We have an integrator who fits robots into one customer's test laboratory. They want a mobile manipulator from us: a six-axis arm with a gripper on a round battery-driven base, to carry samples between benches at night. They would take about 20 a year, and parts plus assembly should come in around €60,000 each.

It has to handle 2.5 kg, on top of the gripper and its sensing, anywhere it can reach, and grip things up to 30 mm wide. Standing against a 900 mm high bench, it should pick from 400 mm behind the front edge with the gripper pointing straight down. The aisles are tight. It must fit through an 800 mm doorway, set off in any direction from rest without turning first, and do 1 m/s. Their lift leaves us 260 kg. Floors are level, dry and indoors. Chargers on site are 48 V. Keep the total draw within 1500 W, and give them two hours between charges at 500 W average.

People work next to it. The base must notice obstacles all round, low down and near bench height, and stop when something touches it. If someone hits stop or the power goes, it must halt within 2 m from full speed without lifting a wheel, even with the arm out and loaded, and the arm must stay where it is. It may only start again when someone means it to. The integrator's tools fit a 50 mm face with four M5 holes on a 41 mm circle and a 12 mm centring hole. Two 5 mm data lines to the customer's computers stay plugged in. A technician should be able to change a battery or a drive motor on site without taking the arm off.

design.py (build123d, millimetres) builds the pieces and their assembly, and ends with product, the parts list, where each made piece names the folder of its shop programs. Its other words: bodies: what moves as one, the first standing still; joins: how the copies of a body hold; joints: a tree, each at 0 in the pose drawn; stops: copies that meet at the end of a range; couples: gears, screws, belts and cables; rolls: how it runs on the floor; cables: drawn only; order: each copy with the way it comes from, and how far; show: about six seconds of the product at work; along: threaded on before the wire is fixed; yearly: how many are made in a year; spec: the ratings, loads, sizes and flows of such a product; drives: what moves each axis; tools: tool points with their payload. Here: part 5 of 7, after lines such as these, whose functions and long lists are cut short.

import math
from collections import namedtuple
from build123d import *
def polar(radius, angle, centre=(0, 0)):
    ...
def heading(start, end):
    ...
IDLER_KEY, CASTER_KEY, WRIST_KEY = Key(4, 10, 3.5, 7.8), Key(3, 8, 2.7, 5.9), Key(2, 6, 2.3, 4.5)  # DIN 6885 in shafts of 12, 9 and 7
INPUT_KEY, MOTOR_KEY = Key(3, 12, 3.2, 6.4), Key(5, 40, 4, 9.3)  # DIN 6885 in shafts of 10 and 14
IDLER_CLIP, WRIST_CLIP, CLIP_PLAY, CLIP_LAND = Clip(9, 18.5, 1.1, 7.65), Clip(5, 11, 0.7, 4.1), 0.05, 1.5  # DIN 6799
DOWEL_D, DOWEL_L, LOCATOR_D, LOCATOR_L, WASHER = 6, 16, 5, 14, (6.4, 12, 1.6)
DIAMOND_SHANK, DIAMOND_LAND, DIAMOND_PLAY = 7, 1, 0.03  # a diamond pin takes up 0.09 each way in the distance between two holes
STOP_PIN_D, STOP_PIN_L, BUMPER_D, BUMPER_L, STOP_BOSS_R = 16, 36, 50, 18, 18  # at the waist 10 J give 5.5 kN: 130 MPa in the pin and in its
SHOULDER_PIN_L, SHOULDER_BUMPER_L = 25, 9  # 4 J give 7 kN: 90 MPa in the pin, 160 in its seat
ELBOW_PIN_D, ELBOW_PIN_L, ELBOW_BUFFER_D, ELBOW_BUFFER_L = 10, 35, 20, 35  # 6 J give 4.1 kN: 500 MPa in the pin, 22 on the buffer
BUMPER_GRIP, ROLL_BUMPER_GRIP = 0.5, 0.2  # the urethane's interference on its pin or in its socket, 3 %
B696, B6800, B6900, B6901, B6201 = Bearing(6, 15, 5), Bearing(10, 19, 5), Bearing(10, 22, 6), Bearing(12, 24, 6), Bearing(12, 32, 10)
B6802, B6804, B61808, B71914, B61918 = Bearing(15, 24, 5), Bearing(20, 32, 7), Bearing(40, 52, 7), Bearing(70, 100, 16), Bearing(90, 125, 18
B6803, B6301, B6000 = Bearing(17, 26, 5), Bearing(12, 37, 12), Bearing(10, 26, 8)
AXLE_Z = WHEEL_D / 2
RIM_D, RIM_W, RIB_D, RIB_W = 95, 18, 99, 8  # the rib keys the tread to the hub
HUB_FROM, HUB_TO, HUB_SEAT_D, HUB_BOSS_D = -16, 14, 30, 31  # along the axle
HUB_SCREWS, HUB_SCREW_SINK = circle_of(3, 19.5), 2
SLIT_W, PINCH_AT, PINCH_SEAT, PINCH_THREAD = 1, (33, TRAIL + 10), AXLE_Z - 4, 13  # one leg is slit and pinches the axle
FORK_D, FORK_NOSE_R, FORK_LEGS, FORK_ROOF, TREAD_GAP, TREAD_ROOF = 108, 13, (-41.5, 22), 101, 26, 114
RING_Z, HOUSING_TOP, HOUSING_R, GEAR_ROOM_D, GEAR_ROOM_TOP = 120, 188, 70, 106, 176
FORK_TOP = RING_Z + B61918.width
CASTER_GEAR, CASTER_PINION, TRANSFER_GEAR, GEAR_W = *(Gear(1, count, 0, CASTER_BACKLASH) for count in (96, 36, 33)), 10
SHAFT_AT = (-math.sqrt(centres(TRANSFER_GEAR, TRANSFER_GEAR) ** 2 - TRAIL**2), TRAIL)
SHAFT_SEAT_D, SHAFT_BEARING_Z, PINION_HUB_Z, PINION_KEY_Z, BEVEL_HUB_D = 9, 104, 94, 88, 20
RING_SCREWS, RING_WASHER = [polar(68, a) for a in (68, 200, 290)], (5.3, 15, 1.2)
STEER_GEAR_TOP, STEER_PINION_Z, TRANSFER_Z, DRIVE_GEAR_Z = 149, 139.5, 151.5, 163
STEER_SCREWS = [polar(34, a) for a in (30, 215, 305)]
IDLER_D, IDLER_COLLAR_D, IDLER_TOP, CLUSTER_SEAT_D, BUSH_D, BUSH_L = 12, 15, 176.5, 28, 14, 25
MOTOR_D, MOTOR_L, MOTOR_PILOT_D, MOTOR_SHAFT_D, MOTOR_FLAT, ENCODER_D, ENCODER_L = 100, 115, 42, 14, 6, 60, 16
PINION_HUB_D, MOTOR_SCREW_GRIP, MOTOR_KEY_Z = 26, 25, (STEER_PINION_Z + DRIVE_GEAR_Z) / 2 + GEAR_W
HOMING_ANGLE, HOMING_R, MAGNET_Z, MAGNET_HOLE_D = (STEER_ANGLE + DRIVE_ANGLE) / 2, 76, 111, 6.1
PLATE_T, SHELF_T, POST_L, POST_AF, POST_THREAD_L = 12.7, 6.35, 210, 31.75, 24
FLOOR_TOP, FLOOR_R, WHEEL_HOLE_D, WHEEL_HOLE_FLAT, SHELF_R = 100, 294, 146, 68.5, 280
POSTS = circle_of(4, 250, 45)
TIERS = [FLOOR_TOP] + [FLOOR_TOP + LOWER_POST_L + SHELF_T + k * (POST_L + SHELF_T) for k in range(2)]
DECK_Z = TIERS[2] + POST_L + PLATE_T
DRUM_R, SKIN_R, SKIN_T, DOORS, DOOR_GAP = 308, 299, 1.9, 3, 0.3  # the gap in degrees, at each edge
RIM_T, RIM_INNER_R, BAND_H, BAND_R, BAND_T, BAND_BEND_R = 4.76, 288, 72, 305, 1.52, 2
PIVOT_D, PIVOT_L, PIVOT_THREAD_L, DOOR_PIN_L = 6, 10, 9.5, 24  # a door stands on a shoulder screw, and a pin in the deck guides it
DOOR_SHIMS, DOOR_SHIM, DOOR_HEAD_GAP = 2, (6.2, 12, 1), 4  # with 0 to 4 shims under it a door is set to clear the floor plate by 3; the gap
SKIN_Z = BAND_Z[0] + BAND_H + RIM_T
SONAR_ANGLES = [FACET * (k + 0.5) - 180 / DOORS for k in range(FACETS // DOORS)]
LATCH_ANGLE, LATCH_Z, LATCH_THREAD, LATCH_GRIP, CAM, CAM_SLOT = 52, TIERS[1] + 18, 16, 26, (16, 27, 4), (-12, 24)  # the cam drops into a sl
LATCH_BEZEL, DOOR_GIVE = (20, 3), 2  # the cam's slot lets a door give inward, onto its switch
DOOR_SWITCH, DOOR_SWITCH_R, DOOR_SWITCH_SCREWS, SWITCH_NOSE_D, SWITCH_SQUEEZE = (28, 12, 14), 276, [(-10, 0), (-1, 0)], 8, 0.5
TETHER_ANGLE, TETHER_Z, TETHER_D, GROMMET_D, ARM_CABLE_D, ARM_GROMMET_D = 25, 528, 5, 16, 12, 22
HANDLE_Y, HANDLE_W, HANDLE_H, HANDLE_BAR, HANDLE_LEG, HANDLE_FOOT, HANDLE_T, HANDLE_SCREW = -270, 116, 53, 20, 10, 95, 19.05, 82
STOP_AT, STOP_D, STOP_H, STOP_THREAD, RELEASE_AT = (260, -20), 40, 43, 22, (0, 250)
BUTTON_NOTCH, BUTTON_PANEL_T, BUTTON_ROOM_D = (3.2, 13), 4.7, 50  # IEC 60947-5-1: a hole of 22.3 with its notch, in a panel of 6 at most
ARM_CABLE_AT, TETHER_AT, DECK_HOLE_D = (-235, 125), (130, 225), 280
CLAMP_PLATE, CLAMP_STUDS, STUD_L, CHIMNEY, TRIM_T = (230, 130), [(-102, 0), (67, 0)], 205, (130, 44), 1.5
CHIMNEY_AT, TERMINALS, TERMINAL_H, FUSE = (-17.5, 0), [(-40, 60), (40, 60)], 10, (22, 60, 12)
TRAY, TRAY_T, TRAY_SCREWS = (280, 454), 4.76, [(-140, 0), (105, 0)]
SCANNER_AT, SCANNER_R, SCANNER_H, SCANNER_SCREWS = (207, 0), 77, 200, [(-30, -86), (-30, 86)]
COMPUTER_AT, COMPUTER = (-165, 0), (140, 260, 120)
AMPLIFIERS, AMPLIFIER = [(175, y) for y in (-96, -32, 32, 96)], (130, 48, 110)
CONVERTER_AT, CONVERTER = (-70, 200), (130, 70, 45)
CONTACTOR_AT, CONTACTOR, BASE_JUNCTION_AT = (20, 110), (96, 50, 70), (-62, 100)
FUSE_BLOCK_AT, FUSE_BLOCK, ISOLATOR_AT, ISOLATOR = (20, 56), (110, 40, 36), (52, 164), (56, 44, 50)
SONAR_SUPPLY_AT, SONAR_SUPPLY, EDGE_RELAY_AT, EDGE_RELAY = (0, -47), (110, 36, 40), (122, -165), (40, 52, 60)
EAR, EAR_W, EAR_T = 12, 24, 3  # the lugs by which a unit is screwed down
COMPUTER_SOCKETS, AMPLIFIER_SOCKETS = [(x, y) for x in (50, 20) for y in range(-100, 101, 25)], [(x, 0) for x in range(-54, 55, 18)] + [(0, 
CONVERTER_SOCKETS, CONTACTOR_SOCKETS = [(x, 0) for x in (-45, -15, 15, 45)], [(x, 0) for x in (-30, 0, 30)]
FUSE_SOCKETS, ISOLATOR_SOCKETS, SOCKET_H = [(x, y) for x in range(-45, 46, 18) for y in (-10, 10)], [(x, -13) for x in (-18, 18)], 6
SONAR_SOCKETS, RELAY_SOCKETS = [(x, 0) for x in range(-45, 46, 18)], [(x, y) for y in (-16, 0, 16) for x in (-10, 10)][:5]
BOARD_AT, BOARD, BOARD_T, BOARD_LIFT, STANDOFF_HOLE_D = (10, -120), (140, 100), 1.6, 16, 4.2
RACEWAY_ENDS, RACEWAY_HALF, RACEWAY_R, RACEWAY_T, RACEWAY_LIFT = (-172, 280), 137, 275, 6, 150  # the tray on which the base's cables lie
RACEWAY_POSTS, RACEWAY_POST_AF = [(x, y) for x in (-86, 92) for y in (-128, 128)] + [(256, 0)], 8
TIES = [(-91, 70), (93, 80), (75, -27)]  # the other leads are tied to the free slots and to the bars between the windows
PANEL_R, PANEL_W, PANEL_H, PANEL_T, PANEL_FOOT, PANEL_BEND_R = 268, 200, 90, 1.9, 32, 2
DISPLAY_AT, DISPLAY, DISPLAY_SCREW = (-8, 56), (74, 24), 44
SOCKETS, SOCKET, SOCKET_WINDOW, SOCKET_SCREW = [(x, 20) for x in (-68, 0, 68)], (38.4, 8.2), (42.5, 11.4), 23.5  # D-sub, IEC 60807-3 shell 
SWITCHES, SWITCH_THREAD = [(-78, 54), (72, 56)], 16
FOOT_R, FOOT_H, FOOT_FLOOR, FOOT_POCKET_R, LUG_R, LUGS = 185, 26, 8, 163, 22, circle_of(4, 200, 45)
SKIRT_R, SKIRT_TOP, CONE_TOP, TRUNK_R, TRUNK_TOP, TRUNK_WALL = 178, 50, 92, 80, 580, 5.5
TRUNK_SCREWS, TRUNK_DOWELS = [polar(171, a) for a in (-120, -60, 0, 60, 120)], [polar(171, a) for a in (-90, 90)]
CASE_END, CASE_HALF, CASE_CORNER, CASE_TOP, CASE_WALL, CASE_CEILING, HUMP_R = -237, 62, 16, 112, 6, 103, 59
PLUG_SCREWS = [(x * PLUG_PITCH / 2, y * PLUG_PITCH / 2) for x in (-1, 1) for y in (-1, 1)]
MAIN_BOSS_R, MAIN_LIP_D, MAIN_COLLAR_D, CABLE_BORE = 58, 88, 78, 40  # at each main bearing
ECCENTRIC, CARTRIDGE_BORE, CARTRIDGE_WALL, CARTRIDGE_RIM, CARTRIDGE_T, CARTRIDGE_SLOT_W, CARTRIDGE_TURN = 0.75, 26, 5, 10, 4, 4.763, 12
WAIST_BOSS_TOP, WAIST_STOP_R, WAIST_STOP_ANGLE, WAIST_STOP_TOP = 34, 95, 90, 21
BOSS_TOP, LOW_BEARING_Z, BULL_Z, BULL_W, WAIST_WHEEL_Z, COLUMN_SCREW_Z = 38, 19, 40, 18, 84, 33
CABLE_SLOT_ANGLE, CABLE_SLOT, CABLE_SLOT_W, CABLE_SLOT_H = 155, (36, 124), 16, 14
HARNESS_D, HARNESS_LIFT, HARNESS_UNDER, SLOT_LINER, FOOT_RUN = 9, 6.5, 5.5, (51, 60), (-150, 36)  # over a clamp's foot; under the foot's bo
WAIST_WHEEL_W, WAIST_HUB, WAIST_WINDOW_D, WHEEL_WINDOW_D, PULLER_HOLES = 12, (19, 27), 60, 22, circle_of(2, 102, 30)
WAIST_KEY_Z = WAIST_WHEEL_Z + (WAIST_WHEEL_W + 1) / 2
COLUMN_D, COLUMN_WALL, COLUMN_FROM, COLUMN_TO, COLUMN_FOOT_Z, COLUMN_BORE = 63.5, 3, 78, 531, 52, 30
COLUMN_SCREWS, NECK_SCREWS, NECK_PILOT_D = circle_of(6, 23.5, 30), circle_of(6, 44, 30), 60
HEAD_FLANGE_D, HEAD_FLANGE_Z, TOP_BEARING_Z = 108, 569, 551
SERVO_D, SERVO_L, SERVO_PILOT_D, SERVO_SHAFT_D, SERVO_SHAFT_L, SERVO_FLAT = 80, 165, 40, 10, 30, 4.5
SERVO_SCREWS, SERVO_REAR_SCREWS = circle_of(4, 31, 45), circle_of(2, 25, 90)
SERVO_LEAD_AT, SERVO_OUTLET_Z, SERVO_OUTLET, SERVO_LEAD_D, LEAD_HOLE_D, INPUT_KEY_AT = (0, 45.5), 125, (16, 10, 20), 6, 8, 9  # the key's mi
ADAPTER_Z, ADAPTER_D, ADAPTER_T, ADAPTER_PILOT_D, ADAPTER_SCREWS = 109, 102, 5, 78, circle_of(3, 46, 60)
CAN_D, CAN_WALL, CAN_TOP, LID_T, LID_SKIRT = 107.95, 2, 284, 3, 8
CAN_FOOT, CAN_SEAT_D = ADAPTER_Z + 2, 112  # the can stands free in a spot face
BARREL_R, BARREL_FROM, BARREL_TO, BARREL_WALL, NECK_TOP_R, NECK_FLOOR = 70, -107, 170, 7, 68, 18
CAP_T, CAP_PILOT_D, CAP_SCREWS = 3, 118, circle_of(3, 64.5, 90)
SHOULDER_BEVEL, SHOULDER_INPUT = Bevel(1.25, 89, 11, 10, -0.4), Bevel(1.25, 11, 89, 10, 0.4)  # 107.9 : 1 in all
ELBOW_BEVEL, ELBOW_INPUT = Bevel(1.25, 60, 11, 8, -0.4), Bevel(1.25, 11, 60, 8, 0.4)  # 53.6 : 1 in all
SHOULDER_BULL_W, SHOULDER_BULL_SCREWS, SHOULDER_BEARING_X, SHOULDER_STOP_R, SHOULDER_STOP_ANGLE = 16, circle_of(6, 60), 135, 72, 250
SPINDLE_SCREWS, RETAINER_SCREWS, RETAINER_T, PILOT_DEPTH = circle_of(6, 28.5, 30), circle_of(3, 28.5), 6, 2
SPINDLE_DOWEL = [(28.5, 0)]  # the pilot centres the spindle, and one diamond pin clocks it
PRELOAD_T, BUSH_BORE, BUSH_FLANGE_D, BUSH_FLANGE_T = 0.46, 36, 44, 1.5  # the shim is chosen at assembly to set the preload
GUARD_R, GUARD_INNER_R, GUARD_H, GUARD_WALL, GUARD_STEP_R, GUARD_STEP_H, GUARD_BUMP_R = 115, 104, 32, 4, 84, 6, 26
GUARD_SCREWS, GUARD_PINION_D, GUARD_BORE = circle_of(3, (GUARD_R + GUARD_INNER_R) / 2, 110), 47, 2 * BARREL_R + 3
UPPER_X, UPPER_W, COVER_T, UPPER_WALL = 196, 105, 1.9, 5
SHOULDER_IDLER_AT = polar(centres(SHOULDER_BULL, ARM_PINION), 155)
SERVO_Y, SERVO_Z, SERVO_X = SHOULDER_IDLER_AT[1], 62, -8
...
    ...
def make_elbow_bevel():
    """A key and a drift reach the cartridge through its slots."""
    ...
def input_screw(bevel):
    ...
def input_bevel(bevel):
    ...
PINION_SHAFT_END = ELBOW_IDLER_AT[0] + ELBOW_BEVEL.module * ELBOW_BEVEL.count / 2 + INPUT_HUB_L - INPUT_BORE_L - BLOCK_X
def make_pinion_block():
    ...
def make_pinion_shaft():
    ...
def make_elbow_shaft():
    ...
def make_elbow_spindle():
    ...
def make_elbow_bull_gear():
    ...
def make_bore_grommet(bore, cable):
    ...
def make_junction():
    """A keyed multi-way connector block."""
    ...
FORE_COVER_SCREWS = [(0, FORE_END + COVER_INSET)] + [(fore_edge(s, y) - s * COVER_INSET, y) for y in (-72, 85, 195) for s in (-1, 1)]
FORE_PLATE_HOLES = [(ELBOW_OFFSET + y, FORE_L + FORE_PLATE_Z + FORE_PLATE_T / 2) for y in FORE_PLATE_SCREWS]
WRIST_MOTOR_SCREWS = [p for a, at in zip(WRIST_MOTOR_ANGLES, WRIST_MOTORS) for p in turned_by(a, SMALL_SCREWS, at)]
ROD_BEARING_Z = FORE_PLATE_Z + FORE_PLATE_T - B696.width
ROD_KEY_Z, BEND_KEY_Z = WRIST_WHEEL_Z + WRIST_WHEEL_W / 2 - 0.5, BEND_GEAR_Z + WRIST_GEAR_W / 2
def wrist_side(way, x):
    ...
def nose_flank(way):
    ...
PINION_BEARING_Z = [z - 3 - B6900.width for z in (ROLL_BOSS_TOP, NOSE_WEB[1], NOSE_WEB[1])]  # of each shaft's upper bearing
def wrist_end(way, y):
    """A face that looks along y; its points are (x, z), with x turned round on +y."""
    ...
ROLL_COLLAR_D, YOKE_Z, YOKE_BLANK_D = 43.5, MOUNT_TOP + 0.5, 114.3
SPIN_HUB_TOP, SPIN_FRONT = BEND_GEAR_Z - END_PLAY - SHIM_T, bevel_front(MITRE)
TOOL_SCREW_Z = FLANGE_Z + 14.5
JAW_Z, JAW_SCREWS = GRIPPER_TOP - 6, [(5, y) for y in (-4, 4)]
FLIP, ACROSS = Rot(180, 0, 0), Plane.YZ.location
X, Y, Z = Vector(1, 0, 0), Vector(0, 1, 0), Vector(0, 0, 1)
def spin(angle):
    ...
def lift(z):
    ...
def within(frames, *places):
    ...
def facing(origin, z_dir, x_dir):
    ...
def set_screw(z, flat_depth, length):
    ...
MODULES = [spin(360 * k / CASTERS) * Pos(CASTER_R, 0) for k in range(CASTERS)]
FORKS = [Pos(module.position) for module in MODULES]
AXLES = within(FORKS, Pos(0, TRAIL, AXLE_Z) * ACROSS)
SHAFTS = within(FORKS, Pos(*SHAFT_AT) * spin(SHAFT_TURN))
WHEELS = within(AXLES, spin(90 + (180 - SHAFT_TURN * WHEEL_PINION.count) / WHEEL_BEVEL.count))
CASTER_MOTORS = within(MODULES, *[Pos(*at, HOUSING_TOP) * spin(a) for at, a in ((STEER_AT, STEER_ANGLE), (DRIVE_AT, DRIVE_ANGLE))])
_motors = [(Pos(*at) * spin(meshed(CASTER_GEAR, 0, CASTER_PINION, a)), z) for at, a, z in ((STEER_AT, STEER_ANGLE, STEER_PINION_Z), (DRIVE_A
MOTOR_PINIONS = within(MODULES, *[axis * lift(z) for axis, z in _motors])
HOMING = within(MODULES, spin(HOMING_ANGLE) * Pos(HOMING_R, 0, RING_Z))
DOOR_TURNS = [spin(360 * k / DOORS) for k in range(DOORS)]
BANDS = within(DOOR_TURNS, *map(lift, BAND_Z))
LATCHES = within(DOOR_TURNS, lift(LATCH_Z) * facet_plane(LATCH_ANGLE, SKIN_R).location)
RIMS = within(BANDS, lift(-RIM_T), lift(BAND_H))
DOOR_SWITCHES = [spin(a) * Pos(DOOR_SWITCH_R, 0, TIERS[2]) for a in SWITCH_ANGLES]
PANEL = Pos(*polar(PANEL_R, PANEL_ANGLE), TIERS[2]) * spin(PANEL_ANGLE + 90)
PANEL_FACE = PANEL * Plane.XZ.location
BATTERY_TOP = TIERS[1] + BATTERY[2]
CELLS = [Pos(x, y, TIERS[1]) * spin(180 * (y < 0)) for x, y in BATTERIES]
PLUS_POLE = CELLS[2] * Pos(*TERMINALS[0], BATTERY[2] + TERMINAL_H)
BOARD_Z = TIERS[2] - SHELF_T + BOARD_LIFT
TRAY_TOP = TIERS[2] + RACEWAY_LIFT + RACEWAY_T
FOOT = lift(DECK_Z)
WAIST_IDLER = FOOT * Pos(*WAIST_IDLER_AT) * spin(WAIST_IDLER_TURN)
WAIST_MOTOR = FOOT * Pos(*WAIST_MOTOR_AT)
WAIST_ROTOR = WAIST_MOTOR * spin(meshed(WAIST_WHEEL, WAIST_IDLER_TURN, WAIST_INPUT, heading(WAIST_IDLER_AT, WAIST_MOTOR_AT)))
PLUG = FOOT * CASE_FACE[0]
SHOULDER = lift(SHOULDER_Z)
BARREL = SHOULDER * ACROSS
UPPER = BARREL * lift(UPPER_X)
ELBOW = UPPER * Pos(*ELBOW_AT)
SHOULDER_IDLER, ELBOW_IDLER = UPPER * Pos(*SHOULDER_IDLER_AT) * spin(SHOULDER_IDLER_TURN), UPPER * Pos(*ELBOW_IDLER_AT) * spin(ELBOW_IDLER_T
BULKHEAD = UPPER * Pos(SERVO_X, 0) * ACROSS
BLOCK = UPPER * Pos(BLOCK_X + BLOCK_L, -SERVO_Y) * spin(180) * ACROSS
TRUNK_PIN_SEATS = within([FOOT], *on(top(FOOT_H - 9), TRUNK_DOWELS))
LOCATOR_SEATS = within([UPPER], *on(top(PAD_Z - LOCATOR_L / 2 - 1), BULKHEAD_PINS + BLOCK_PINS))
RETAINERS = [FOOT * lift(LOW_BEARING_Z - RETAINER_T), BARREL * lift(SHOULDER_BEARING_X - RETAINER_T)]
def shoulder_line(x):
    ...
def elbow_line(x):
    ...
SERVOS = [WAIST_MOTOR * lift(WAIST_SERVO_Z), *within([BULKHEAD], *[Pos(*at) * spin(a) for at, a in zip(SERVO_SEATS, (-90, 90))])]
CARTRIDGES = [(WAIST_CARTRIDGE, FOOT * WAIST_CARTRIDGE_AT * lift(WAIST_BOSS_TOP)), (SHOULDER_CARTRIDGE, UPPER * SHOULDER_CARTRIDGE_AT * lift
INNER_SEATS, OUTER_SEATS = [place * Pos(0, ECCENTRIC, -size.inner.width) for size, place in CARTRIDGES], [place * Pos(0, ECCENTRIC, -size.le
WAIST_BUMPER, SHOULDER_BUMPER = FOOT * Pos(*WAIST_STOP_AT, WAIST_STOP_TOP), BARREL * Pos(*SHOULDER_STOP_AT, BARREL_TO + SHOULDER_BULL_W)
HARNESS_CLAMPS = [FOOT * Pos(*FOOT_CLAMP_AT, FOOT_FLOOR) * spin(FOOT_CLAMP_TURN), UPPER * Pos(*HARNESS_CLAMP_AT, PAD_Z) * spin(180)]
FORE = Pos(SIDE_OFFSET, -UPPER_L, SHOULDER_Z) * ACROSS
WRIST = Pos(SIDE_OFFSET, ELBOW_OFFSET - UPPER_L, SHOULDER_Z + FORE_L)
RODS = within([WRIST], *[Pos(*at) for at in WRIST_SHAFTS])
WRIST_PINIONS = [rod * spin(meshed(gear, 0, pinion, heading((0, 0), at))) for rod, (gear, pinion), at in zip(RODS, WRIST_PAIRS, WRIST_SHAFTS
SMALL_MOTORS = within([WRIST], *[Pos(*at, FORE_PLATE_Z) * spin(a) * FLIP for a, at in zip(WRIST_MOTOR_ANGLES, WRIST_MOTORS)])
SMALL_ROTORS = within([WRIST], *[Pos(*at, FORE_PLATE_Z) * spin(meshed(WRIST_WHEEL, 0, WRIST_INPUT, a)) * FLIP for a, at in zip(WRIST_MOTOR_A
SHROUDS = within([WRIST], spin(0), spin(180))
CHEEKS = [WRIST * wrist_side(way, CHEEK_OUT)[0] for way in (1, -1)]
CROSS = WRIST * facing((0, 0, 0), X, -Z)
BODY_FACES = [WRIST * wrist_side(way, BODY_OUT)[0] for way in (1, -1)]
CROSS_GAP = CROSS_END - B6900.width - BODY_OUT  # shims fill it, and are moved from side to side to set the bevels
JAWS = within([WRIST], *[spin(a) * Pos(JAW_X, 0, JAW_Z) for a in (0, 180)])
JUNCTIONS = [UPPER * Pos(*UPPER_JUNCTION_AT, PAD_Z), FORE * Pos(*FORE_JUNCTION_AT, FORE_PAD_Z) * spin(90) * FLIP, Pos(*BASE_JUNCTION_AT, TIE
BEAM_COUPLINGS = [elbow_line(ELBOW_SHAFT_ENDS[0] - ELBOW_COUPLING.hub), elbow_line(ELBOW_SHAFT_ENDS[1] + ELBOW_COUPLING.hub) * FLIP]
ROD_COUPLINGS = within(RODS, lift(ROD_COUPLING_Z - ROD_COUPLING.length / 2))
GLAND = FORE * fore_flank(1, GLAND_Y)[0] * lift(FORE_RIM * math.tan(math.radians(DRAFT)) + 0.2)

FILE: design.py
# Ball bearings, each an inner and an outer ring
BEARINGS = {
    "Ring bearing": (B61918, within(FORKS, lift(RING_Z))),
    "Steady bearing": (B6900, within(FORKS, lift(IDLER_TOP))),
    "Shaft bearing": (B6800, within(SHAFTS, lift(SHAFT_BEARING_Z), lift(FORK_TOP - B6800.width))),
    "Wheel bearing": (B6901, within(AXLES, lift(HUB_FROM), lift(HUB_TO - B6901.width))),
    "Main bearing": (B71914, [FOOT * lift(LOW_BEARING_Z), FOOT * lift(TOP_BEARING_Z), *within([BARREL * lift(SHOULDER_BEARING_X), ELBOW * lift(UPPER_BOSS_TOP - 2 * B71914.width)], lift(0), lift(B71914.width))]),
    "Idler bearing": (B6201, INNER_SEATS + OUTER_SEATS[::2]),
    "Shoulder idler bearing": (B6301, OUTER_SEATS[1:2]),
    "Block bearing": (B6000, within([elbow_line(BLOCK_X)], lift(0), lift(BLOCK_L - 3 - B6000.width))),
    "Rod bearing": (B696, within(RODS, lift(ROD_BEARING_Z))),
    "Pinion bearing": (B6900, [rod * lift(z) for rod, upper in zip(RODS, PINION_BEARING_Z) for z in (NOSE_WEB[0], upper)]),
    "Roll bearing": (B61808, within([WRIST], *map(lift, ROLL_BEARING_Z))),
    "Tube bearing": (B6802, within([WRIST], *map(lift, TUBE_BEARING_Z))),
    "Bend bearing": (B6900, [BODY_FACES[1] * lift(-B6900.width), *within(BODY_FACES, lift(CROSS_GAP))]),
    "Cross bearing": (B6803, [BODY_FACES[0] * lift(-B6803.width)]),
    "Flange bearing": (B6804, within([WRIST], *map(lift, FLANGE_BEARING_Z))),
}

# Screws: standard, size, length, places. All that turn or shake are set with medium threadlocker.
SCREWS = {
    "Steering gear screw": ("ISO4762", 5, 16, within(FORKS, *on(top(STEER_GEAR_TOP - 5.5), STEER_SCREWS))),
    "Axle pinch screw": ("ISO4762", 4, 16, within(FORKS, *on(underside(PINCH_SEAT), [PINCH_AT]))),
    "Pinion set screw": ("ISO4026", 5, 6, within(MOTOR_PINIONS, set_screw(1.5 * GEAR_W, MOTOR_FLAT, 6))),
    "Key set screw": ("ISO4026", 4, 4, within(SHAFTS, set_screw(PINION_KEY_Z, CASTER_KEY.seat + CASTER_KEY.width, 4))),
    "Hub screw": ("ISO4762", 3, 20, within(WHEELS, *on(top(RIM_W / 2 - HUB_SCREW_SINK), HUB_SCREWS))),
    "Ring screw": ("ISO7380", 5, 10, within(MODULES, *on(underside(RING_Z - RING_WASHER[2]), RING_SCREWS))),
    "Motor screw": ("ISO4762", 5, 35, within(MODULES, *on(underside(HOUSING_TOP - MOTOR_SCREW_GRIP), housing_screws()))),
    "Homing screw": ("ISO4762", 3, 20, within(HOMING, lift(-13) * FLIP)),
    "Module screw": ("ISO4762", 8, 45, on(underside(FLOOR_TOP - PLATE_T), STANDOFF_HOLES)),
    "Floor screw": ("ISO4762", 10, 30, on(underside(FLOOR_TOP - PLATE_T), POSTS)),
    "Post stud": ("ROD", 10, 45, [place for z in TIERS[1:] for place in on(top(z + 19), POSTS)]),
    "Deck screw": ("ISO10642", 10, 30, on(top(DECK_Z), POSTS)),
    "Clamp stud": ("ROD", 8, STUD_L, on(top(TIERS[1] - SHELF_T - 8 + STUD_L), CLAMP_STUDS)),
    "Switch screw": ("ISO4762", 3, 20, on(top(TIERS[2] + DOOR_SWITCH[2]), SWITCH_HOLES)),
    "Cable tray screw": ("ISO7380", 5, 16, on(top(TRAY_TOP), RACEWAY_POSTS)),
    "Terminal screw": ("ISO4762", 6, 20, [PLUS_POLE * lift(FUSE[2])]),
    "Tray screw": ("ISO4762", 5, 10, on(top(TIERS[1] + TRAY_T), TRAY_SCREWS)),
    "Scanner screw": ("ISO4762", 6, 12, on(top(TIERS[1] + 2 * EAR_T), SCANNER_HOLES)),
    "Unit screw": ("ISO4762", 4, 10, on(top(TIERS[2] + EAR_T), UNIT_HOLES)),
    "Board screw": ("ISO7380", 3, 8, on(top(BOARD_Z + BOARD_T), BOARD_POSTS)),
    "Panel screw": ("ISO7380", 4, 8, on(top(TIERS[2] + PANEL_T), PANEL_HOLES)),
    "Socket screw": ("ISO7380", 3, 8, within([PANEL_FACE], *on(top(0), PANEL_PART_SCREWS))),
    "Handle screw": ("ISO7380", 6, 16, on(top(DECK_Z + 6), HANDLE_HOLES)),
    "Lug bolt": ("ISO4762", 12, 40, within([FOOT], *on(top(FOOT_H), LUGS))),
    "Trunk screw": ("ISO4762", 6, 30, within([FOOT], *on(underside(8), TRUNK_SCREWS))),
    "Column screw": ("ISO4762", 6, 30, within([FOOT], *on(underside(COLUMN_SCREW_Z), COLUMN_SCREWS))),
    "Neck screw": ("ISO4762", 6, 16, within([FOOT], *on(underside(HEAD_FLANGE_Z + 6.5), NECK_SCREWS))),
    "Adapter screw": ("ISO4762", 4, 12, within([WAIST_MOTOR], *on(top(WAIST_SERVO_Z), ADAPTER_SCREWS))),
    "Servo screw": ("ISO4762", 5, 20, within([WAIST_MOTOR * lift(CASE_CEILING), *within(SERVOS[1:], lift(-BULKHEAD_T))], *on(underside(0), SERVO_SCREWS))),
    "Input set screw": ("ISO4026", 4, 4, [WAIST_ROTOR * set_screw(WAIST_WHEEL_Z + sum(WAIST_HUB) / 2, SERVO_FLAT, 4), shoulder_line(SHOULDER_IDLER_AT[0]) * set_screw(input_screw(SHOULDER_INPUT), SERVO_FLAT, 4), elbow_line(ELBOW_IDLER_AT[0]) * set_screw(input_screw(ELBOW_INPUT), SERVO_FLAT, 4)]),
    "Lid screw": ("ISO10642", 4, 12, within([WAIST_MOTOR], *on(top(CAN_TOP), SERVO_REAR_SCREWS))),
    "Receptacle screw": ("ISO7380", 4, 10, within([PLUG], *on(top(4), PLUG_SCREWS))),
    "Cap screw": ("ISO10642", 4, 10, within([SHOULDER * BARREL_LEFT.location], *on(top(CAP_T), CAP_SCREWS))),
    "Bull gear screw": ("ISO4762", 6, 20, within([BARREL], *on(top(BARREL_TO + SHOULDER_BULL_W - 6.5), SHOULDER_BULL_SCREWS))),
    "Spindle screw": ("ISO4762", 6, 30, within([UPPER], *on(top(PAD_Z), SPINDLE_SCREWS))),
    "Cartridge screw": ("ISO7380", 4, 12, [place * Pos(*at, CARTRIDGE_T) for size, place in CARTRIDGES for at in cartridge_screws(size)]),
    "Retainer screw": ("ISO10642", 5, 16, within(RETAINERS, *on(underside(0), RETAINER_SCREWS))),
    "Guard screw": ("ISO4762", 4, 40, within([UPPER], *on(underside(-GUARD_H), GUARD_SCREWS))),
    "Bulkhead screw": ("ISO4762", 5, 20, within([UPPER], *on(top(PAD_Z + FOOT_T), BULKHEAD_SCREWS))),
    "Keeper screw": ("ISO7380", 4, 12, within([UPPER], *on(top(UPPER_BOSS_TOP + KEEPER_T), KEEPER_SCREWS))),
    "Block screw": ("ISO4762", 5, 20, within([UPPER], *on(top(PAD_Z + FOOT_T), BLOCK_SCREWS))),
    "Junction screw": ("ISO4762", 3, 10, within(JUNCTIONS, *on(top(4), JUNCTION_SCREWS))),
    "Upper cover screw": ("ISO7380", 4, 10, within([UPPER], *on(top(UPPER_W + COVER_T), UPPER_COVER_SCREWS))),
    "Elbow screw": ("ISO4762", 6, 65, within([ELBOW], *on(top(ELBOW_WEB_Z + WASHER[2]), SPINDLE_SCREWS))),
    "Cable clamp screw": ("ISO4762", 3, 10, within([UPPER * Pos(*CLAMP_AT, PAD_Z), *HARNESS_CLAMPS], *on(top(4), [CLAMP_SCREW]))),
    "Plate screw": ("ISO10642", 4, 20, within([FORE], *on(top(FORE_W / 2), FORE_PLATE_HOLES))),
    "Wrist motor screw": ("ISO10642", 3, 14, within([WRIST], *on(top(FORE_PLATE_Z + FORE_PLATE_T), WRIST_MOTOR_SCREWS))),
    "Fore cover screw": ("ISO7380", 4, 10, within([FORE], *on(underside(-FORE_W / 2), FORE_COVER_SCREWS))),
    "Nose screw": ("ISO10642", 4, 16, within([WRIST], *[place for way in (-1, 1) for place in on(nose_flank(way), [(x, 0) for x in NOSE_SCREW_Z])])),
    "Mount screw": ("ISO10642", 4, 16, within([WRIST], *[place for way in (-1, 1) for place in on(wrist_side(way, FORE_W / 2), MOUNT_SCREWS)])),
    "Coupling screw": ("ISO4762", ELBOW_COUPLING.screw, 12, within(BEAM_COUPLINGS, *[clamp_seat(ELBOW_COUPLING, z)[0] for z in clamps(ELBOW_COUPLING)])),  # class 12.9, tightened to 3.5 N m
    "Rod coupling screw": ("ISO4762", ROD_COUPLING.screw, 8, within(ROD_COUPLINGS, *[clamp_seat(ROD_COUPLING, z)[0] for z in clamps(ROD_COUPLING)])),
    "Roll gear screw": ("ISO4762", 3, 14, within([WRIST], *on(underside(ROLL_GEAR_Z + 3.5), ROLL_SCREWS))),
    "Spacer set screw": ("ISO4026", 4, 10, within([WRIST], *[place for way in (-1, 1) for place in on(wrist_end(way, SPACER_GROOVE_D / 2 + 10), [(0, SPACER_SCREW_Z)])])),
    "Body cap screw": ("ISO7380", 3, 6, within([WRIST], *on(top(BODY_TOP + BODY_CAP_T), BODY_CAP_SCREWS))),
    "Shroud screw": ("ISO7380", 3, 6, within(SHROUDS, *on(wrist_end(1, BODY_HEAD_W / 2 + SHROUD_T), SHROUD_SCREWS))),
    "Cheek screw": ("ISO10642", 3, 8, within(CHEEKS, *on(top(FORE_W / 2 - CHEEK_OUT), CHEEK_CAP_SCREWS))),
    "Bevel screw": ("ISO10642", 3, 12, within([WRIST], *on(wrist_side(-1, BODY_OUT), BEND_SCREWS))),
    "Crown screw": ("ISO7380", 5, 12, within([WRIST], *on(underside(CROWN_Z - RING_WASHER[2]), CENTRE))),
    "Flange screw": ("ISO4762", 5, 20, within([WRIST], *on(top(TOOL_SCREW_Z), FLANGE_SCREWS))),
    "Sensor screw": ("ISO4762", 4, 25, within([WRIST], *on(top(SENSOR_TOP - 4.5), SENSOR_SCREWS))),
    "Gripper screw": ("ISO4762", 4, 25, within([WRIST], *on(underside(SENSOR_Z + 5), GRIPPER_SCREWS))),
    "Finger screw": ("ISO4762", 3, 12, within(JAWS, *on(top(JAW[2] + 6), JAW_SCREWS))),
}

PLACES = {
    "Floor plate": [lift(FLOOR_TOP - PLATE_T)],
    "Caster housing": MODULES,
    "Fork": FORKS,
    "Homing magnet": within(FORKS, lift(MAGNET_Z) * ACROSS * lift(FORK_D / 2 - 3.5)),
    "Steering gear": FORKS,
    "Idler shaft": FORKS,
    "Reducing gear": FORKS,
    "Cluster bush": within(FORKS, lift(TRANSFER_Z - 0.1)),
    "Drive gear": within(FORKS, lift(DRIVE_GEAR_Z)),
    "Offset gear": within(SHAFTS, lift(TRANSFER_Z)),
    "Drive shaft": SHAFTS,
    "Caster key": within(SHAFTS, *map(lift, SHAFT_KEY_Z)),
    "Ring washer": within(MODULES, *on(underside(RING_Z), RING_SCREWS)),
    "Wheel pinion": within(SHAFTS, lift(AXLE_Z)),
    "Wheel bevel": within(WHEELS, lift(SHAFT_AT[0])),
    "Wheel hub": WHEELS,
    "Tread": AXLES,
    "Axle": AXLES,
    "Axle spacer": within(AXLES, lift(HUB_TO)),
    "Wheel sleeve": within(AXLES, lift(HUB_FROM + B6901.width)),
    "Caster motor": CASTER_MOTORS,
    "Caster rotor": within(MODULES, *[axis * lift(HOUSING_TOP) for axis, _ in _motors]),
    "Caster motor shim": within(CASTER_MOTORS, lift(6.2)),
    "Motor pinion": within(MOTOR_PINIONS, spin(180)),
    "Motor key": within(MODULES, *[axis * lift(MOTOR_KEY_Z) * spin(180) for axis, _ in _motors]),
    "Homing sensor": HOMING,
    "Standoff": on(top(FLOOR_TOP), STANDOFF_HOLES),
    "Lower post": on(top(TIERS[0]), POSTS),
    "Post": [place for z in TIERS[1:] for place in on(top(z), POSTS)],
    "Battery shelf": [lift(TIERS[1] - SHELF_T)],
    "Battery": CELLS,
    "Main fuse": [PLUS_POLE],
    "Edge trim": [Pos(*CHIMNEY_AT, z) for z in (TIERS[1] - SHELF_T, BATTERY_TOP, TIERS[2] - SHELF_T)],
    "Battery tray": [lift(TIERS[1])],
    "Battery clamp": [lift(BATTERY_TOP)],
    "Clamp nut": on(underside(TIERS[1] - SHELF_T), CLAMP_STUDS) + on(top(BATTERY_TOP + SHELF_T), CLAMP_STUDS),
    "Laser scanner": [Pos(*SCANNER_AT, TIERS[1])],
    "Electronics shelf": [lift(TIERS[2] - SHELF_T)],
    "Computer": [Pos(*COMPUTER_AT, TIERS[2])],
    "Amplifier": on(top(TIERS[2]), AMPLIFIERS[:2]),
    "Arm amplifier": on(top(TIERS[2]), AMPLIFIERS[2:3]),
    "Wrist amplifier": on(top(TIERS[2]), AMPLIFIERS[3:]),
    "Converter": [Pos(*CONVERTER_AT, TIERS[2])],
    "Contactor": [Pos(*CONTACTOR_AT, TIERS[2])],
    "Fuse block": [Pos(*FUSE_BLOCK_AT, TIERS[2])],
    "Battery switch": [Pos(*ISOLATOR_AT, TIERS[2])],
    "Sonar supply": [Pos(*SONAR_SUPPLY_AT, TIERS[2])],
    "Edge relay": [Pos(*EDGE_RELAY_AT, TIERS[2])],
    "Tray post": on(top(TIERS[2]), RACEWAY_POSTS),
    "Cable tray": [lift(TRAY_TOP - RACEWAY_T)],
    "Cable tie": on(top(TRAY_TOP - RACEWAY_T), TIES),
    "Door switch": DOOR_SWITCHES,
    "Switch nose": within(DOOR_SWITCHES, Pos(DOOR_SWITCH[0] / 2, 0, DOOR_SWITCH[2] / 2) * ACROSS),
    "Board standoff": on(top(TIERS[2] - SHELF_T), BOARD_POSTS),
    "Stop board": [Pos(*BOARD_AT, BOARD_Z)],
    "Connector panel": [PANEL],
    "Display": [PANEL_FACE * Pos(*DISPLAY_AT, -PANEL_T)],
    "Data socket": within([PANEL_FACE], *on(top(-PANEL_T), SOCKETS[:-1])),
    "Charging socket": within([PANEL_FACE], *on(top(-PANEL_T), SOCKETS[-1:])),
    "Panel switch": within([PANEL_FACE], *on(top(0), SWITCHES[:1])),
    "Start button": within([PANEL_FACE], *on(top(0), SWITCHES[1:])),
    "Panel switch nut": within([PANEL_FACE], *on(underside(-PANEL_T), SWITCHES)),
    "Deck": [FOOT],
    "Handle": [Pos(0, HANDLE_Y, DECK_Z)],
    "Stop button": [Pos(*STOP_AT, DECK_Z)],
    "Release button": [Pos(*RELEASE_AT, DECK_Z)],
    "Stop button nut": on(underside(DECK_Z - BUTTON_PANEL_T), [STOP_AT, RELEASE_AT]),
    "Deck grommet": [Pos(*ARM_CABLE_AT, DECK_Z)],
    "Tether grommet": [Pos(*TETHER_AT, DECK_Z)],
    "Scanner door": [DOOR_TURNS[0] * lift(SKIN_Z)],
    "Rear door": [DOOR_TURNS[1] * lift(SKIN_Z)],
    "Front door": [DOOR_TURNS[2] * lift(SKIN_Z)],
    "Door grommet": [lift(TETHER_Z) * facet_plane(TETHER_ANGLE, SKIN_R).location],
    "Sonar band": BANDS,
    "Door rim": RIMS,
    "Sensing edge": RIMS,
    "Sonar": within(BANDS, *[lift(BAND_H / 2) * facet_plane(a, BAND_R - BAND_T).location for a in SONAR_ANGLES]),
    "Pivot screw": on(underside(FLOOR_TOP - PLATE_T - PIVOT_L), PIVOTS),
    "Door shim": [Pos(*at, FLOOR_TOP - PLATE_T - PIVOT_L + k * DOOR_SHIM[2]) for at in PIVOTS for k in range(DOOR_SHIMS)],
    "Door pin": on(top(DECK_Z - DOOR_PIN_L), PIVOTS),
    "Door latch": LATCHES,
    "Latch cam": LATCHES,
    "Latch nut": LATCHES,
    "Foot": [FOOT],

    "Trunk dowel": TRUNK_PIN_SEATS[:1],
    "Trunk diamond pin": within(TRUNK_PIN_SEATS[1:], spin(90)),
    "Trunk": [FOOT],
    "Sight plug": [FOOT],
    "Access plug": [FOOT * Pos(*ACCESS_AT)],
    "Slot liner": [FOOT * spin(CABLE_SLOT_ANGLE)],
    "Waist bull gear": [FOOT],
    "Waist idler": [WAIST_IDLER],
    "Waist cartridge": [CARTRIDGES[0][1]],
    "Idler cartridge": [CARTRIDGES[2][1]],
    "Shoulder cartridge": [CARTRIDGES[1][1]],
    "Stop pin": [FOOT * Pos(*polar(WAIST_STOP_R, WAIST_STOP_ANGLE), BULL_Z + BULL_W - STOP_PIN_L), WAIST_BUMPER * lift(BUMPER_L - STOP_PIN_L)],
    "Shoulder stop pin": [SHOULDER_BUMPER * lift(-SHOULDER_BULL_W), *within([UPPER], *on(top(-SHOULDER_BUMPER_L), SHOULDER_STOPS))],
    "Elbow stop pin": [ELBOW * Pos(*ELBOW_STOP_AT, ELBOW_BULL_Z + ELBOW_BULL_W - ELBOW_PIN_L)],
    "Bumper": [WAIST_BUMPER],
    "Shoulder bumper": [SHOULDER_BUMPER],
    "Elbow buffer": within([UPPER], *on(top(ELBOW_BUFFER_Z), ELBOW_BUFFERS)),
    "Idler key": [WAIST_IDLER * lift(WAIST_KEY_Z), SHOULDER_IDLER * lift(SHOULDER_KEY_Z), ELBOW_IDLER * lift(ELBOW_KEY_Z)],
    "Idler clip": [SHOULDER_IDLER * lift(SHOULDER_CLIP_Z), ELBOW_IDLER * lift(ELBOW_CLIP_Z[0] - IDLER_CLIP.thick), ELBOW_IDLER * lift(ELBOW_CLIP_Z[1])],
    "Waist wheel": [WAIST_IDLER * lift(WAIST_WHEEL_Z)],
    "Waist pinion": [WAIST_ROTOR * lift(WAIST_WHEEL_Z) * spin(180)],
    "Servo": SERVOS,
    "Servo rotor": [WAIST_ROTOR * lift(WAIST_SERVO_Z), shoulder_line(SERVO_X), elbow_line(SERVO_X)],
    "Input key": [shoulder_line(SERVO_X) * lift(INPUT_KEY_AT - SERVO_SHAFT_L) * spin(180), elbow_line(BLOCK_X) * lift(PINION_SHAFT_END + INPUT_KEY_AT) * spin(180), WAIST_ROTOR * lift(WAIST_WHEEL_Z + INPUT_KEY_AT) * spin(180)],
    "Motor adapter": [WAIST_MOTOR],
    "Lead grommet": [WAIST_MOTOR * Pos(*SERVO_LEAD_AT, WAIST_SERVO_Z)],
    "Motor can": [WAIST_MOTOR * lift(CAN_FOOT)],
    "Can lid": [WAIST_MOTOR],
    "Receptacle": [PLUG],
    "Arm plug": [PLUG],
    "Column": [FOOT * lift(COLUMN_FROM)],
    "Column foot": [FOOT],
    "Column head": [FOOT],
    "Column grommet": [FOOT * lift(TRUNK_TOP + 6)],
    "Shoulder": [SHOULDER],
    "Shoulder cap": [SHOULDER * BARREL_LEFT.location],
    "Shoulder bull gear": [BARREL],
    "Shoulder spindle": [BARREL],
    "Spindle dowel": within([UPPER], *on(top(PILOT_DEPTH - DIAMOND_SHANK), SPINDLE_DOWEL)),
    "Spindle washer": within([UPPER], *on(top(PAD_Z - WASHER[2]), SPINDLE_SCREWS)) + within([ELBOW], *on(top(ELBOW_WEB_Z), SPINDLE_SCREWS)),
    "Locating pin": LOCATOR_SEATS[1::2],
    "Diamond pin": [seat * spin(heading(*pins)) for seat, pins in zip(LOCATOR_SEATS[::2], (BULKHEAD_PINS, BLOCK_PINS))],
    "Bearing retainer": RETAINERS,
    "Cable bush": RETAINERS,
    "Preload shim": [*within(RETAINERS, lift(RETAINER_T) * spin(30)), ELBOW * lift(ELBOW_PILOT_Z - PRELOAD_T)],
    "Bearing keeper": [UPPER * lift(UPPER_BOSS_TOP)],
    "Gear guard": [UPPER],
    "Upper arm": [UPPER],
    "Upper arm cover": [UPPER * lift(UPPER_W)],
    "Motor bulkhead": [BULKHEAD],
    "Shoulder idler": [SHOULDER_IDLER],
    "Shoulder bevel": [SHOULDER_IDLER * lift(SERVO_Z) * FLIP],
    "Shoulder bevel pinion": [shoulder_line(SHOULDER_IDLER_AT[0])],
    "Elbow idler": [ELBOW_IDLER],
    "Elbow bevel": [ELBOW_IDLER * lift(SERVO_Z)],
    "Elbow bevel pinion": [elbow_line(ELBOW_IDLER_AT[0])],
    "Pinion block": [BLOCK],
    "Pinion shaft": [elbow_line(BLOCK_X)],
    "Elbow shaft": [elbow_line(ELBOW_SHAFT_ENDS[1])],
    "Beam coupling": BEAM_COUPLINGS,
    "Junction": JUNCTIONS,
    "Elbow spindle": [ELBOW],
    "Elbow bull gear": [ELBOW],
    "Elbow grommet": [ELBOW * lift(ELBOW_WEB_Z)],
    "Cable clamp": [UPPER * Pos(*CLAMP_AT, PAD_Z)],
    "Harness clamp": HARNESS_CLAMPS,
    "Forearm": [FORE],
    "Forearm cover": [FORE * lift(-FORE_W / 2)],
    "Arm grommet": [GLAND],
    "Motor plate": [WRIST * lift(FORE_PLATE_Z)],
    "Plate grommet": [WRIST * Pos(*TOOL_LEAD_AT, FORE_PLATE_Z + FORE_PLATE_T)],
    "Wrist motor": SMALL_MOTORS,
    "Wrist rotor": SMALL_ROTORS,
    "Wrist motor shim": within(SMALL_MOTORS, lift(6.2), lift(7.2)),
    "Wrist wheel": within(RODS, lift(WRIST_WHEEL_Z)),
    "Wrist rod": RODS,
    "Wrist key": [*within(RODS, lift(ROD_KEY_Z)), WRIST_PINIONS[1] * lift(BEND_KEY_Z)],
    "Rod shim": within(RODS, *[lift(FORE_PLATE_Z + FORE_PLATE_T + z) for z in (0.1, 0.8)]),
    "Rod coupling": ROD_COUPLINGS,
    "Forearm nose": [WRIST],
    "Roll pinion": WRIST_PINIONS[:1],
    "Bend shaft": WRIST_PINIONS[1:2],
    "Bend pinion": [WRIST_PINIONS[1] * lift(BEND_GEAR_Z - 0.5)],
    "Spin pinion": WRIST_PINIONS[2:],
    "Wrist mount": [WRIST],
    "Roll spacer": [WRIST],
    "Roll housing": [WRIST],
    "Roll pin": [WRIST * Pos(ROLL_STOP_R, 0, YOKE_Z + ROLL_PIN_IN - ROLL_PIN_L)],
    "Roll bumper": [WRIST * Pos(ROLL_STOP_R, 0, YOKE_Z - ROLL_BUMPER_L)],
    "Bend buffer": within([WRIST], *on(top(YOKE_FLOOR), [(0, s * BUFFER_Y) for s in (-1, 1)])),
    "Roll gear": [WRIST],
    "Cheek cap": CHEEKS,
    "Bend tube": [WRIST],
    "Spindle bush": within([WRIST], lift(BEND_GEAR_Z), lift(TUBE_TOP - SPINDLE_BUSH[1])),
    "Bend gear": [WRIST * lift(BEND_GEAR_Z)],
    "Bend bevel pinion": [WRIST * facing((0, 0, 0), -Z, -X) * spin(180 / BEND_INPUT.count)],
    "Spin spindle": [WRIST],
    "Spindle shim": within([WRIST], lift(TUBE_TOP + END_PLAY), lift(SPIN_HUB_TOP)),
    "Tube shim": [WRIST * lift(TUBE_BEARING_Z[1] + B6802.width)],
    "Spin gear": [WRIST],
    "Spin bevel": [WRIST * facing((0, 0, 0), -Z, X) * spin(180 / MITRE.count)],
    "Wrist clip": [WRIST * lift(SPIN_GEAR_Z - WRIST_CLIP.thick) * spin(90)],
    "Bend body": [WRIST],
    "Bend shim": [BODY_FACES[0] * lift(CROSS_GAP - SHIM_T), *[BODY_FACES[1] * lift(k * SHIM_T) for k in range(round(CROSS_GAP / SHIM_T))]],
    "Cross shim": BODY_FACES[:1],
    "Spider": [CROSS],
    "Cross spacer": [CROSS * lift(B6900.width - BODY_OUT)],
    "Idler spacer": [CROSS * lift(SPIDER_W / 2 + CROSS_PLAY)],
    "Bearing carrier": [CROSS],
    "Flange shim": [WRIST * lift(FLANGE_BEARING_Z[0])],
    "Spacer shim": [WRIST * lift(FLANGE_BEARING_Z[1] - RING_SHIM_T)],
    "Body cap": [WRIST * lift(BODY_TOP)],
    "Wrist shroud": SHROUDS,
    "Flange spacer": [WRIST * lift(FLANGE_BEARING_Z[0] + B6804.width)],
    "Bend bevel": [WRIST * facing((0, 0, 0), -X, -Z)],
    "Cross shaft": [CROSS],
    "Idler bevel": [CROSS],
    "Flange bevel": [WRIST],
    "Crown washer": within([WRIST], *on(underside(CROWN_Z), CENTRE)),
    "Tool flange": [WRIST],
    "Tool plate": [WRIST],
    "Force sensor": [WRIST],
    "Gripper": [WRIST],
    "Gripper pinion": [WRIST * lift(JAW_Z - RACK[1])],
    "Gripper jaw": JAWS,
    "Finger": within(JAWS, lift(JAW[2])),
    "Finger pad": within(JAWS, facing((-JAW[0] / 2, 0, JAW[2] + FINGER_L - FINGER_PAD[2] / 2), X, Z)),
    **{f"{name} {ring}": places for name, (_, places) in BEARINGS.items() for ring in ("inner", "outer")},
    **{name: row[-1] for name, row in SCREWS.items()},
}


def copies(name, piece):
    return [place * piece for place in PLACES[name]]


def screws(name):
    return copies(name, make_screw(*SCREWS[name][:3]))


def inner_rings(name):
    return copies(name + " inner", make_inner_ring(BEARINGS[name][0]))


def outer_rings(name):
    return copies(name + " outer", make_outer_ring(BEARINGS[name][0]))


if __name__ == "__main__":
    assembly = Compound(children=[
        *copies("Floor plate", make_floor_plate()),  # Floor plate
        *copies("Caster housing", make_caster_housing()),  # Caster housing
        *copies("Fork", make_fork()),  # Fork
        *copies("Homing magnet", make_sleeve(0, 6, 3)),  # Homing magnet
        *copies("Steering gear", make_steering_gear()),  # Steering gear
        *copies("Idler shaft", make_idler_shaft()),  # Idler shaft
        *copies("Reducing gear", make_reducing_gear()),  # Reducing gear
        *copies("Cluster bush", make_sleeve(IDLER_D, BUSH_D, BUSH_L)),  # Cluster bush
        *copies("Drive gear", make_drive_gear()),  # Drive gear
        *copies("Offset gear", make_offset_gear()),  # Offset gear
        *copies("Drive shaft", make_drive_shaft()),  # Drive shaft
        *copies("Caster key", make_key(CASTER_KEY)),  # Caster key
        *copies("Ring washer", make_sleeve(*RING_WASHER)),  # Ring washer
        *copies("Wheel pinion", make_wheel_pinion()),  # Wheel pinion
        *copies("Wheel bevel", make_wheel_bevel()),  # Wheel bevel
        *copies("Wheel hub", make_wheel_hub()),  # Wheel hub
        *copies("Tread", make_tread()),  # Tread
        *copies("Axle", make_axle()),  # Axle
        *copies("Axle spacer", make_axle_spacer()),  # Axle spacer
        *copies("Wheel sleeve", make_wheel_sleeve()),  # Wheel sleeve
        *copies("Caster motor", make_caster_motor()),  # Caster motor
        *copies("Caster rotor", make_caster_rotor()),  # Caster rotor
        *copies("Caster motor shim", make_sleeve(MOTOR_SHAFT_D + 0.1, MOTOR_SHAFT_D + 4, 1.6)),  # Caster motor shim
        *copies("Motor pinion", make_motor_pinion()),  # Motor pinion
        *copies("Motor key", make_key(MOTOR_KEY)),  # Motor key
        *copies("Homing sensor", make_homing_sensor()),  # Homing sensor
        *copies("Standoff", make_standoff()),  # Standoff
        *copies("Lower post", make_lower_post()),  # Lower post
        *copies("Post", make_post()),  # Post
        *copies("Battery shelf", make_battery_shelf()),  # Battery shelf
        *copies("Battery", make_battery()),  # Battery
        *copies("Main fuse", make_main_fuse()),  # Main fuse
        *copies("Edge trim", make_edge_trim()),  # Edge trim
        *copies("Battery tray", make_battery_tray()),  # Battery tray
        *copies("Battery clamp", make_battery_clamp()),  # Battery clamp
        *copies("Clamp nut", make_nut(8, 13, 6.8)),  # Clamp nut
        *copies("Laser scanner", make_scanner()),  # Laser scanner
        *copies("Electronics shelf", make_electronics_shelf()),  # Electronics shelf
        *copies("Computer", make_unit(COMPUTER, 8, COMPUTER_SOCKETS)),  # Computer
        *copies("Amplifier", make_unit(AMPLIFIER, 10, AMPLIFIER_SOCKETS)),  # Amplifier
        *copies("Arm amplifier", make_unit(AMPLIFIER, 10, AMPLIFIER_SOCKETS)),  # Arm amplifier
        *copies("Wrist amplifier", make_unit(AMPLIFIER, 10, AMPLIFIER_SOCKETS)),  # Wrist amplifier
        *copies("Converter", make_unit(CONVERTER, 10, CONVERTER_SOCKETS)),  # Converter
        *copies("Contactor", make_unit(CONTACTOR, 0, CONTACTOR_SOCKETS)),  # Contactor
        *copies("Fuse block", make_unit(FUSE_BLOCK, 0, FUSE_SOCKETS)),  # Fuse block
        *copies("Battery switch", make_isolator()),  # Battery switch
        *copies("Sonar supply", make_unit(SONAR_SUPPLY, 8, SONAR_SOCKETS)),  # Sonar supply
        *copies("Edge relay", make_unit(EDGE_RELAY, 0, RELAY_SOCKETS)),  # Edge relay
        *copies("Tray post", make_tray_post()),  # Tray post
        *copies("Cable tray", make_cable_tray()),  # Cable tray
        *copies("Cable tie", make_cable_tie()),  # Cable tie
        *copies("Door switch", make_door_switch()),  # Door switch
        *copies("Switch nose", make_switch_nose()),  # Switch nose
        *copies("Board standoff", make_sleeve(3, STANDOFF_HOLE_D, BOARD_LIFT)),  # Board standoff
        *copies("Stop board", make_stop_board()),  # Stop board
        *copies("Connector panel", make_connector_panel()),  # Connector panel
        *copies("Display", make_panel_part(DISPLAY, DISPLAY_SCREW, 1)),  # Display
        *copies("Data socket", make_panel_part(SOCKET, SOCKET_SCREW, 5)),  # Data socket
        *copies("Charging socket", make_panel_part(SOCKET, SOCKET_SCREW, 5)),  # Charging socket
        *copies("Panel switch", make_panel_switch()),  # Panel switch
        *copies("Start button", make_panel_switch()),  # Start button
        *copies("Panel switch nut", make_nut(SWITCH_THREAD, 19, 3)),  # Panel switch nut
        *copies("Deck", make_deck()),  # Deck
        *copies("Handle", make_handle()),  # Handle
        *copies("Stop button", make_stop_button()),  # Stop button
        *copies("Release button", make_release_button()),  # Release button
        *copies("Stop button nut", make_nut(STOP_THREAD, 28, 6)),  # Stop button nut
        *copies("Deck grommet", make_grommet(ARM_GROMMET_D, PLATE_T, ARM_CABLE_D)),  # Deck grommet
        *copies("Tether grommet", make_grommet(GROMMET_D, PLATE_T, TETHER_D)),  # Tether grommet
        *copies("Scanner door", make_scanner_door()),  # Scanner door
        *copies("Rear door", make_rear_door()),  # Rear door
        *copies("Front door", make_front_door()),  # Front door
        *copies("Door grommet", make_grommet(GROMMET_D, SKIN_T + 0.2, TETHER_D)),  # Door grommet
        *copies("Sonar band", make_sonar_band()),  # Sonar band
        *copies("Door rim", make_door_rim()),  # Door rim
        *copies("Sensing edge", make_sensing_edge()),  # Sensing edge
        *copies("Sonar", make_sonar()),  # Sonar
        *copies("Pivot screw", make_pivot_screw()),  # Pivot screw
        *copies("Door shim", make_sleeve(*DOOR_SHIM)),  # Door shim
        *copies("Door pin", make_sleeve(0, PIVOT_D, DOOR_PIN_L)),  # Door pin
        *copies("Door latch", make_door_latch()),  # Door latch
        *copies("Latch cam", make_latch_cam()),  # Latch cam
        *copies("Latch nut", make_sleeve(LATCH_THREAD, *LATCH_BEZEL)),  # Latch nut
        *copies("Foot", make_foot()),  # Foot
        *copies("Trunk dowel", make_sleeve(0, DOWEL_D, DOWEL_L)),  # Trunk dowel
        *copies("Trunk diamond pin", make_diamond_pin(DOWEL_D, DOWEL_L)),  # Trunk diamond pin
        *copies("Trunk", make_trunk()),  # Trunk
        *copies("Sight plug", make_sight_plug()),  # Sight plug
        *copies("Access plug", make_access_plug()),  # Access plug
        *copies("Slot liner", make_slot_liner()),  # Slot liner
        *copies("Waist bull gear", make_waist_bull_gear()),  # Waist bull gear
        *copies("Waist idler", make_waist_idler()),  # Waist idler
        *copies("Waist cartridge", make_waist_cartridge()),  # Waist cartridge
        *copies("Idler cartridge", make_idler_cartridge()),  # Idler cartridge
        *copies("Shoulder cartridge", make_shoulder_cartridge()),  # Shoulder cartridge
        *copies("Stop pin", make_sleeve(0, STOP_PIN_D, STOP_PIN_L)),  # Stop pin
        *copies("Shoulder stop pin", make_sleeve(0, STOP_PIN_D, SHOULDER_PIN_L)),  # Shoulder stop pin
        *copies("Elbow stop pin", make_sleeve(0, ELBOW_PIN_D, ELBOW_PIN_L)),  # Elbow stop pin
        *copies("Bumper", make_sleeve(STOP_PIN_D - BUMPER_GRIP, BUMPER_D, BUMPER_L)),  # Bumper
        *copies("Shoulder bumper", make_sleeve(STOP_PIN_D - BUMPER_GRIP, BUMPER_D, SHOULDER_BUMPER_L)),  # Shoulder bumper
        *copies("Elbow buffer", make_sleeve(0, ELBOW_BUFFER_D + BUMPER_GRIP, ELBOW_BUFFER_L)),  # Elbow buffer
        *copies("Idler key", make_key(IDLER_KEY)),  # Idler key
        *copies("Idler clip", make_clip(IDLER_CLIP)),  # Idler clip
        *copies("Waist wheel", make_waist_wheel()),  # Waist wheel
        *copies("Waist pinion", make_waist_pinion()),  # Waist pinion
        *copies("Servo", make_servo()),  # Servo
        *copies("Servo rotor", make_servo_rotor()),  # Servo rotor
        *copies("Input key", make_key(INPUT_KEY)),  # Input key
        *copies("Motor adapter", make_motor_adapter()),  # Motor adapter
        *copies("Lead grommet", make_lead_grommet()),  # Lead grommet
        *copies("Motor can", make_motor_can()),  # Motor can
        *copies("Can lid", make_can_lid()),  # Can lid

        *copies("Receptacle", make_receptacle()),  # Receptacle
        *copies("Arm plug", make_arm_plug()),  # Arm plug
        *copies("Column", make_column()),  # Column
        *copies("Column foot", make_column_foot()),  # Column foot
        *copies("Column head", make_column_head()),  # Column head
        *copies("Column grommet", make_bore_grommet(CABLE_BORE + 4, HARNESS_D)),  # Column grommet
        *copies("Shoulder", make_shoulder()),  # Shoulder
        *copies("Shoulder cap", make_shoulder_cap()),  # Shoulder cap
        *copies("Shoulder bull gear", make_shoulder_bull_gear()),  # Shoulder bull gear
        *copies("Shoulder spindle", make_shoulder_spindle()),  # Shoulder spindle
        *copies("Spindle dowel", make_diamond_pin(DOWEL_D, DOWEL_L)),  # Spindle dowel
        *copies("Spindle washer", make_sleeve(*WASHER)),  # Spindle washer
        *copies("Locating pin", make_sleeve(0, LOCATOR_D, LOCATOR_L)),  # Locating pin
        *copies("Diamond pin", make_diamond_pin(LOCATOR_D, LOCATOR_L)),  # Diamond pin
        *copies("Bearing retainer", make_bearing_retainer()),  # Bearing retainer
        *copies("Cable bush", make_cable_bush()),  # Cable bush
        *copies("Preload shim", make_preload_shim()),  # Preload shim
        *copies("Bearing keeper", make_bearing_keeper()),  # Bearing keeper
        *copies("Gear guard", make_gear_guard()),  # Gear guard
        *copies("Upper arm", make_upper_arm()),  # Upper arm
        *copies("Upper arm cover", make_upper_arm_cover()),  # Upper arm cover
        *copies("Motor bulkhead", make_motor_bulkhead()),  # Motor bulkhead
        *copies("Shoulder idler", make_shoulder_idler()),  # Shoulder idler
        *copies("Shoulder bevel", make_shoulder_bevel()),  # Shoulder bevel
        *copies("Shoulder bevel pinion", input_bevel(SHOULDER_INPUT)),  # Shoulder bevel pinion
        *copies("Elbow idler", make_elbow_idler()),  # Elbow idler
        *copies("Elbow bevel", make_elbow_bevel()),  # Elbow bevel
        *copies("Elbow bevel pinion", input_bevel(ELBOW_INPUT)),  # Elbow bevel pinion
        *copies("Pinion block", make_pinion_block()),  # Pinion block
        *copies("Pinion shaft", make_pinion_shaft()),  # Pinion shaft
        *copies("Elbow shaft", make_elbow_shaft()),  # Elbow shaft
        *copies("Beam coupling", make_coupling(ELBOW_COUPLING, LONG_SHAFT_D, SERVO_SHAFT_D)),  # Beam coupling
        *copies("Junction", make_junction()),  # Junction
        *copies("Elbow spindle", make_elbow_spindle()),  # Elbow spindle
        *copies("Elbow bull gear", make_elbow_bull_gear()),  # Elbow bull gear
        *copies("Elbow grommet", make_bore_grommet(CABLE_BORE, ELBOW_CABLE_D)),  # Elbow grommet
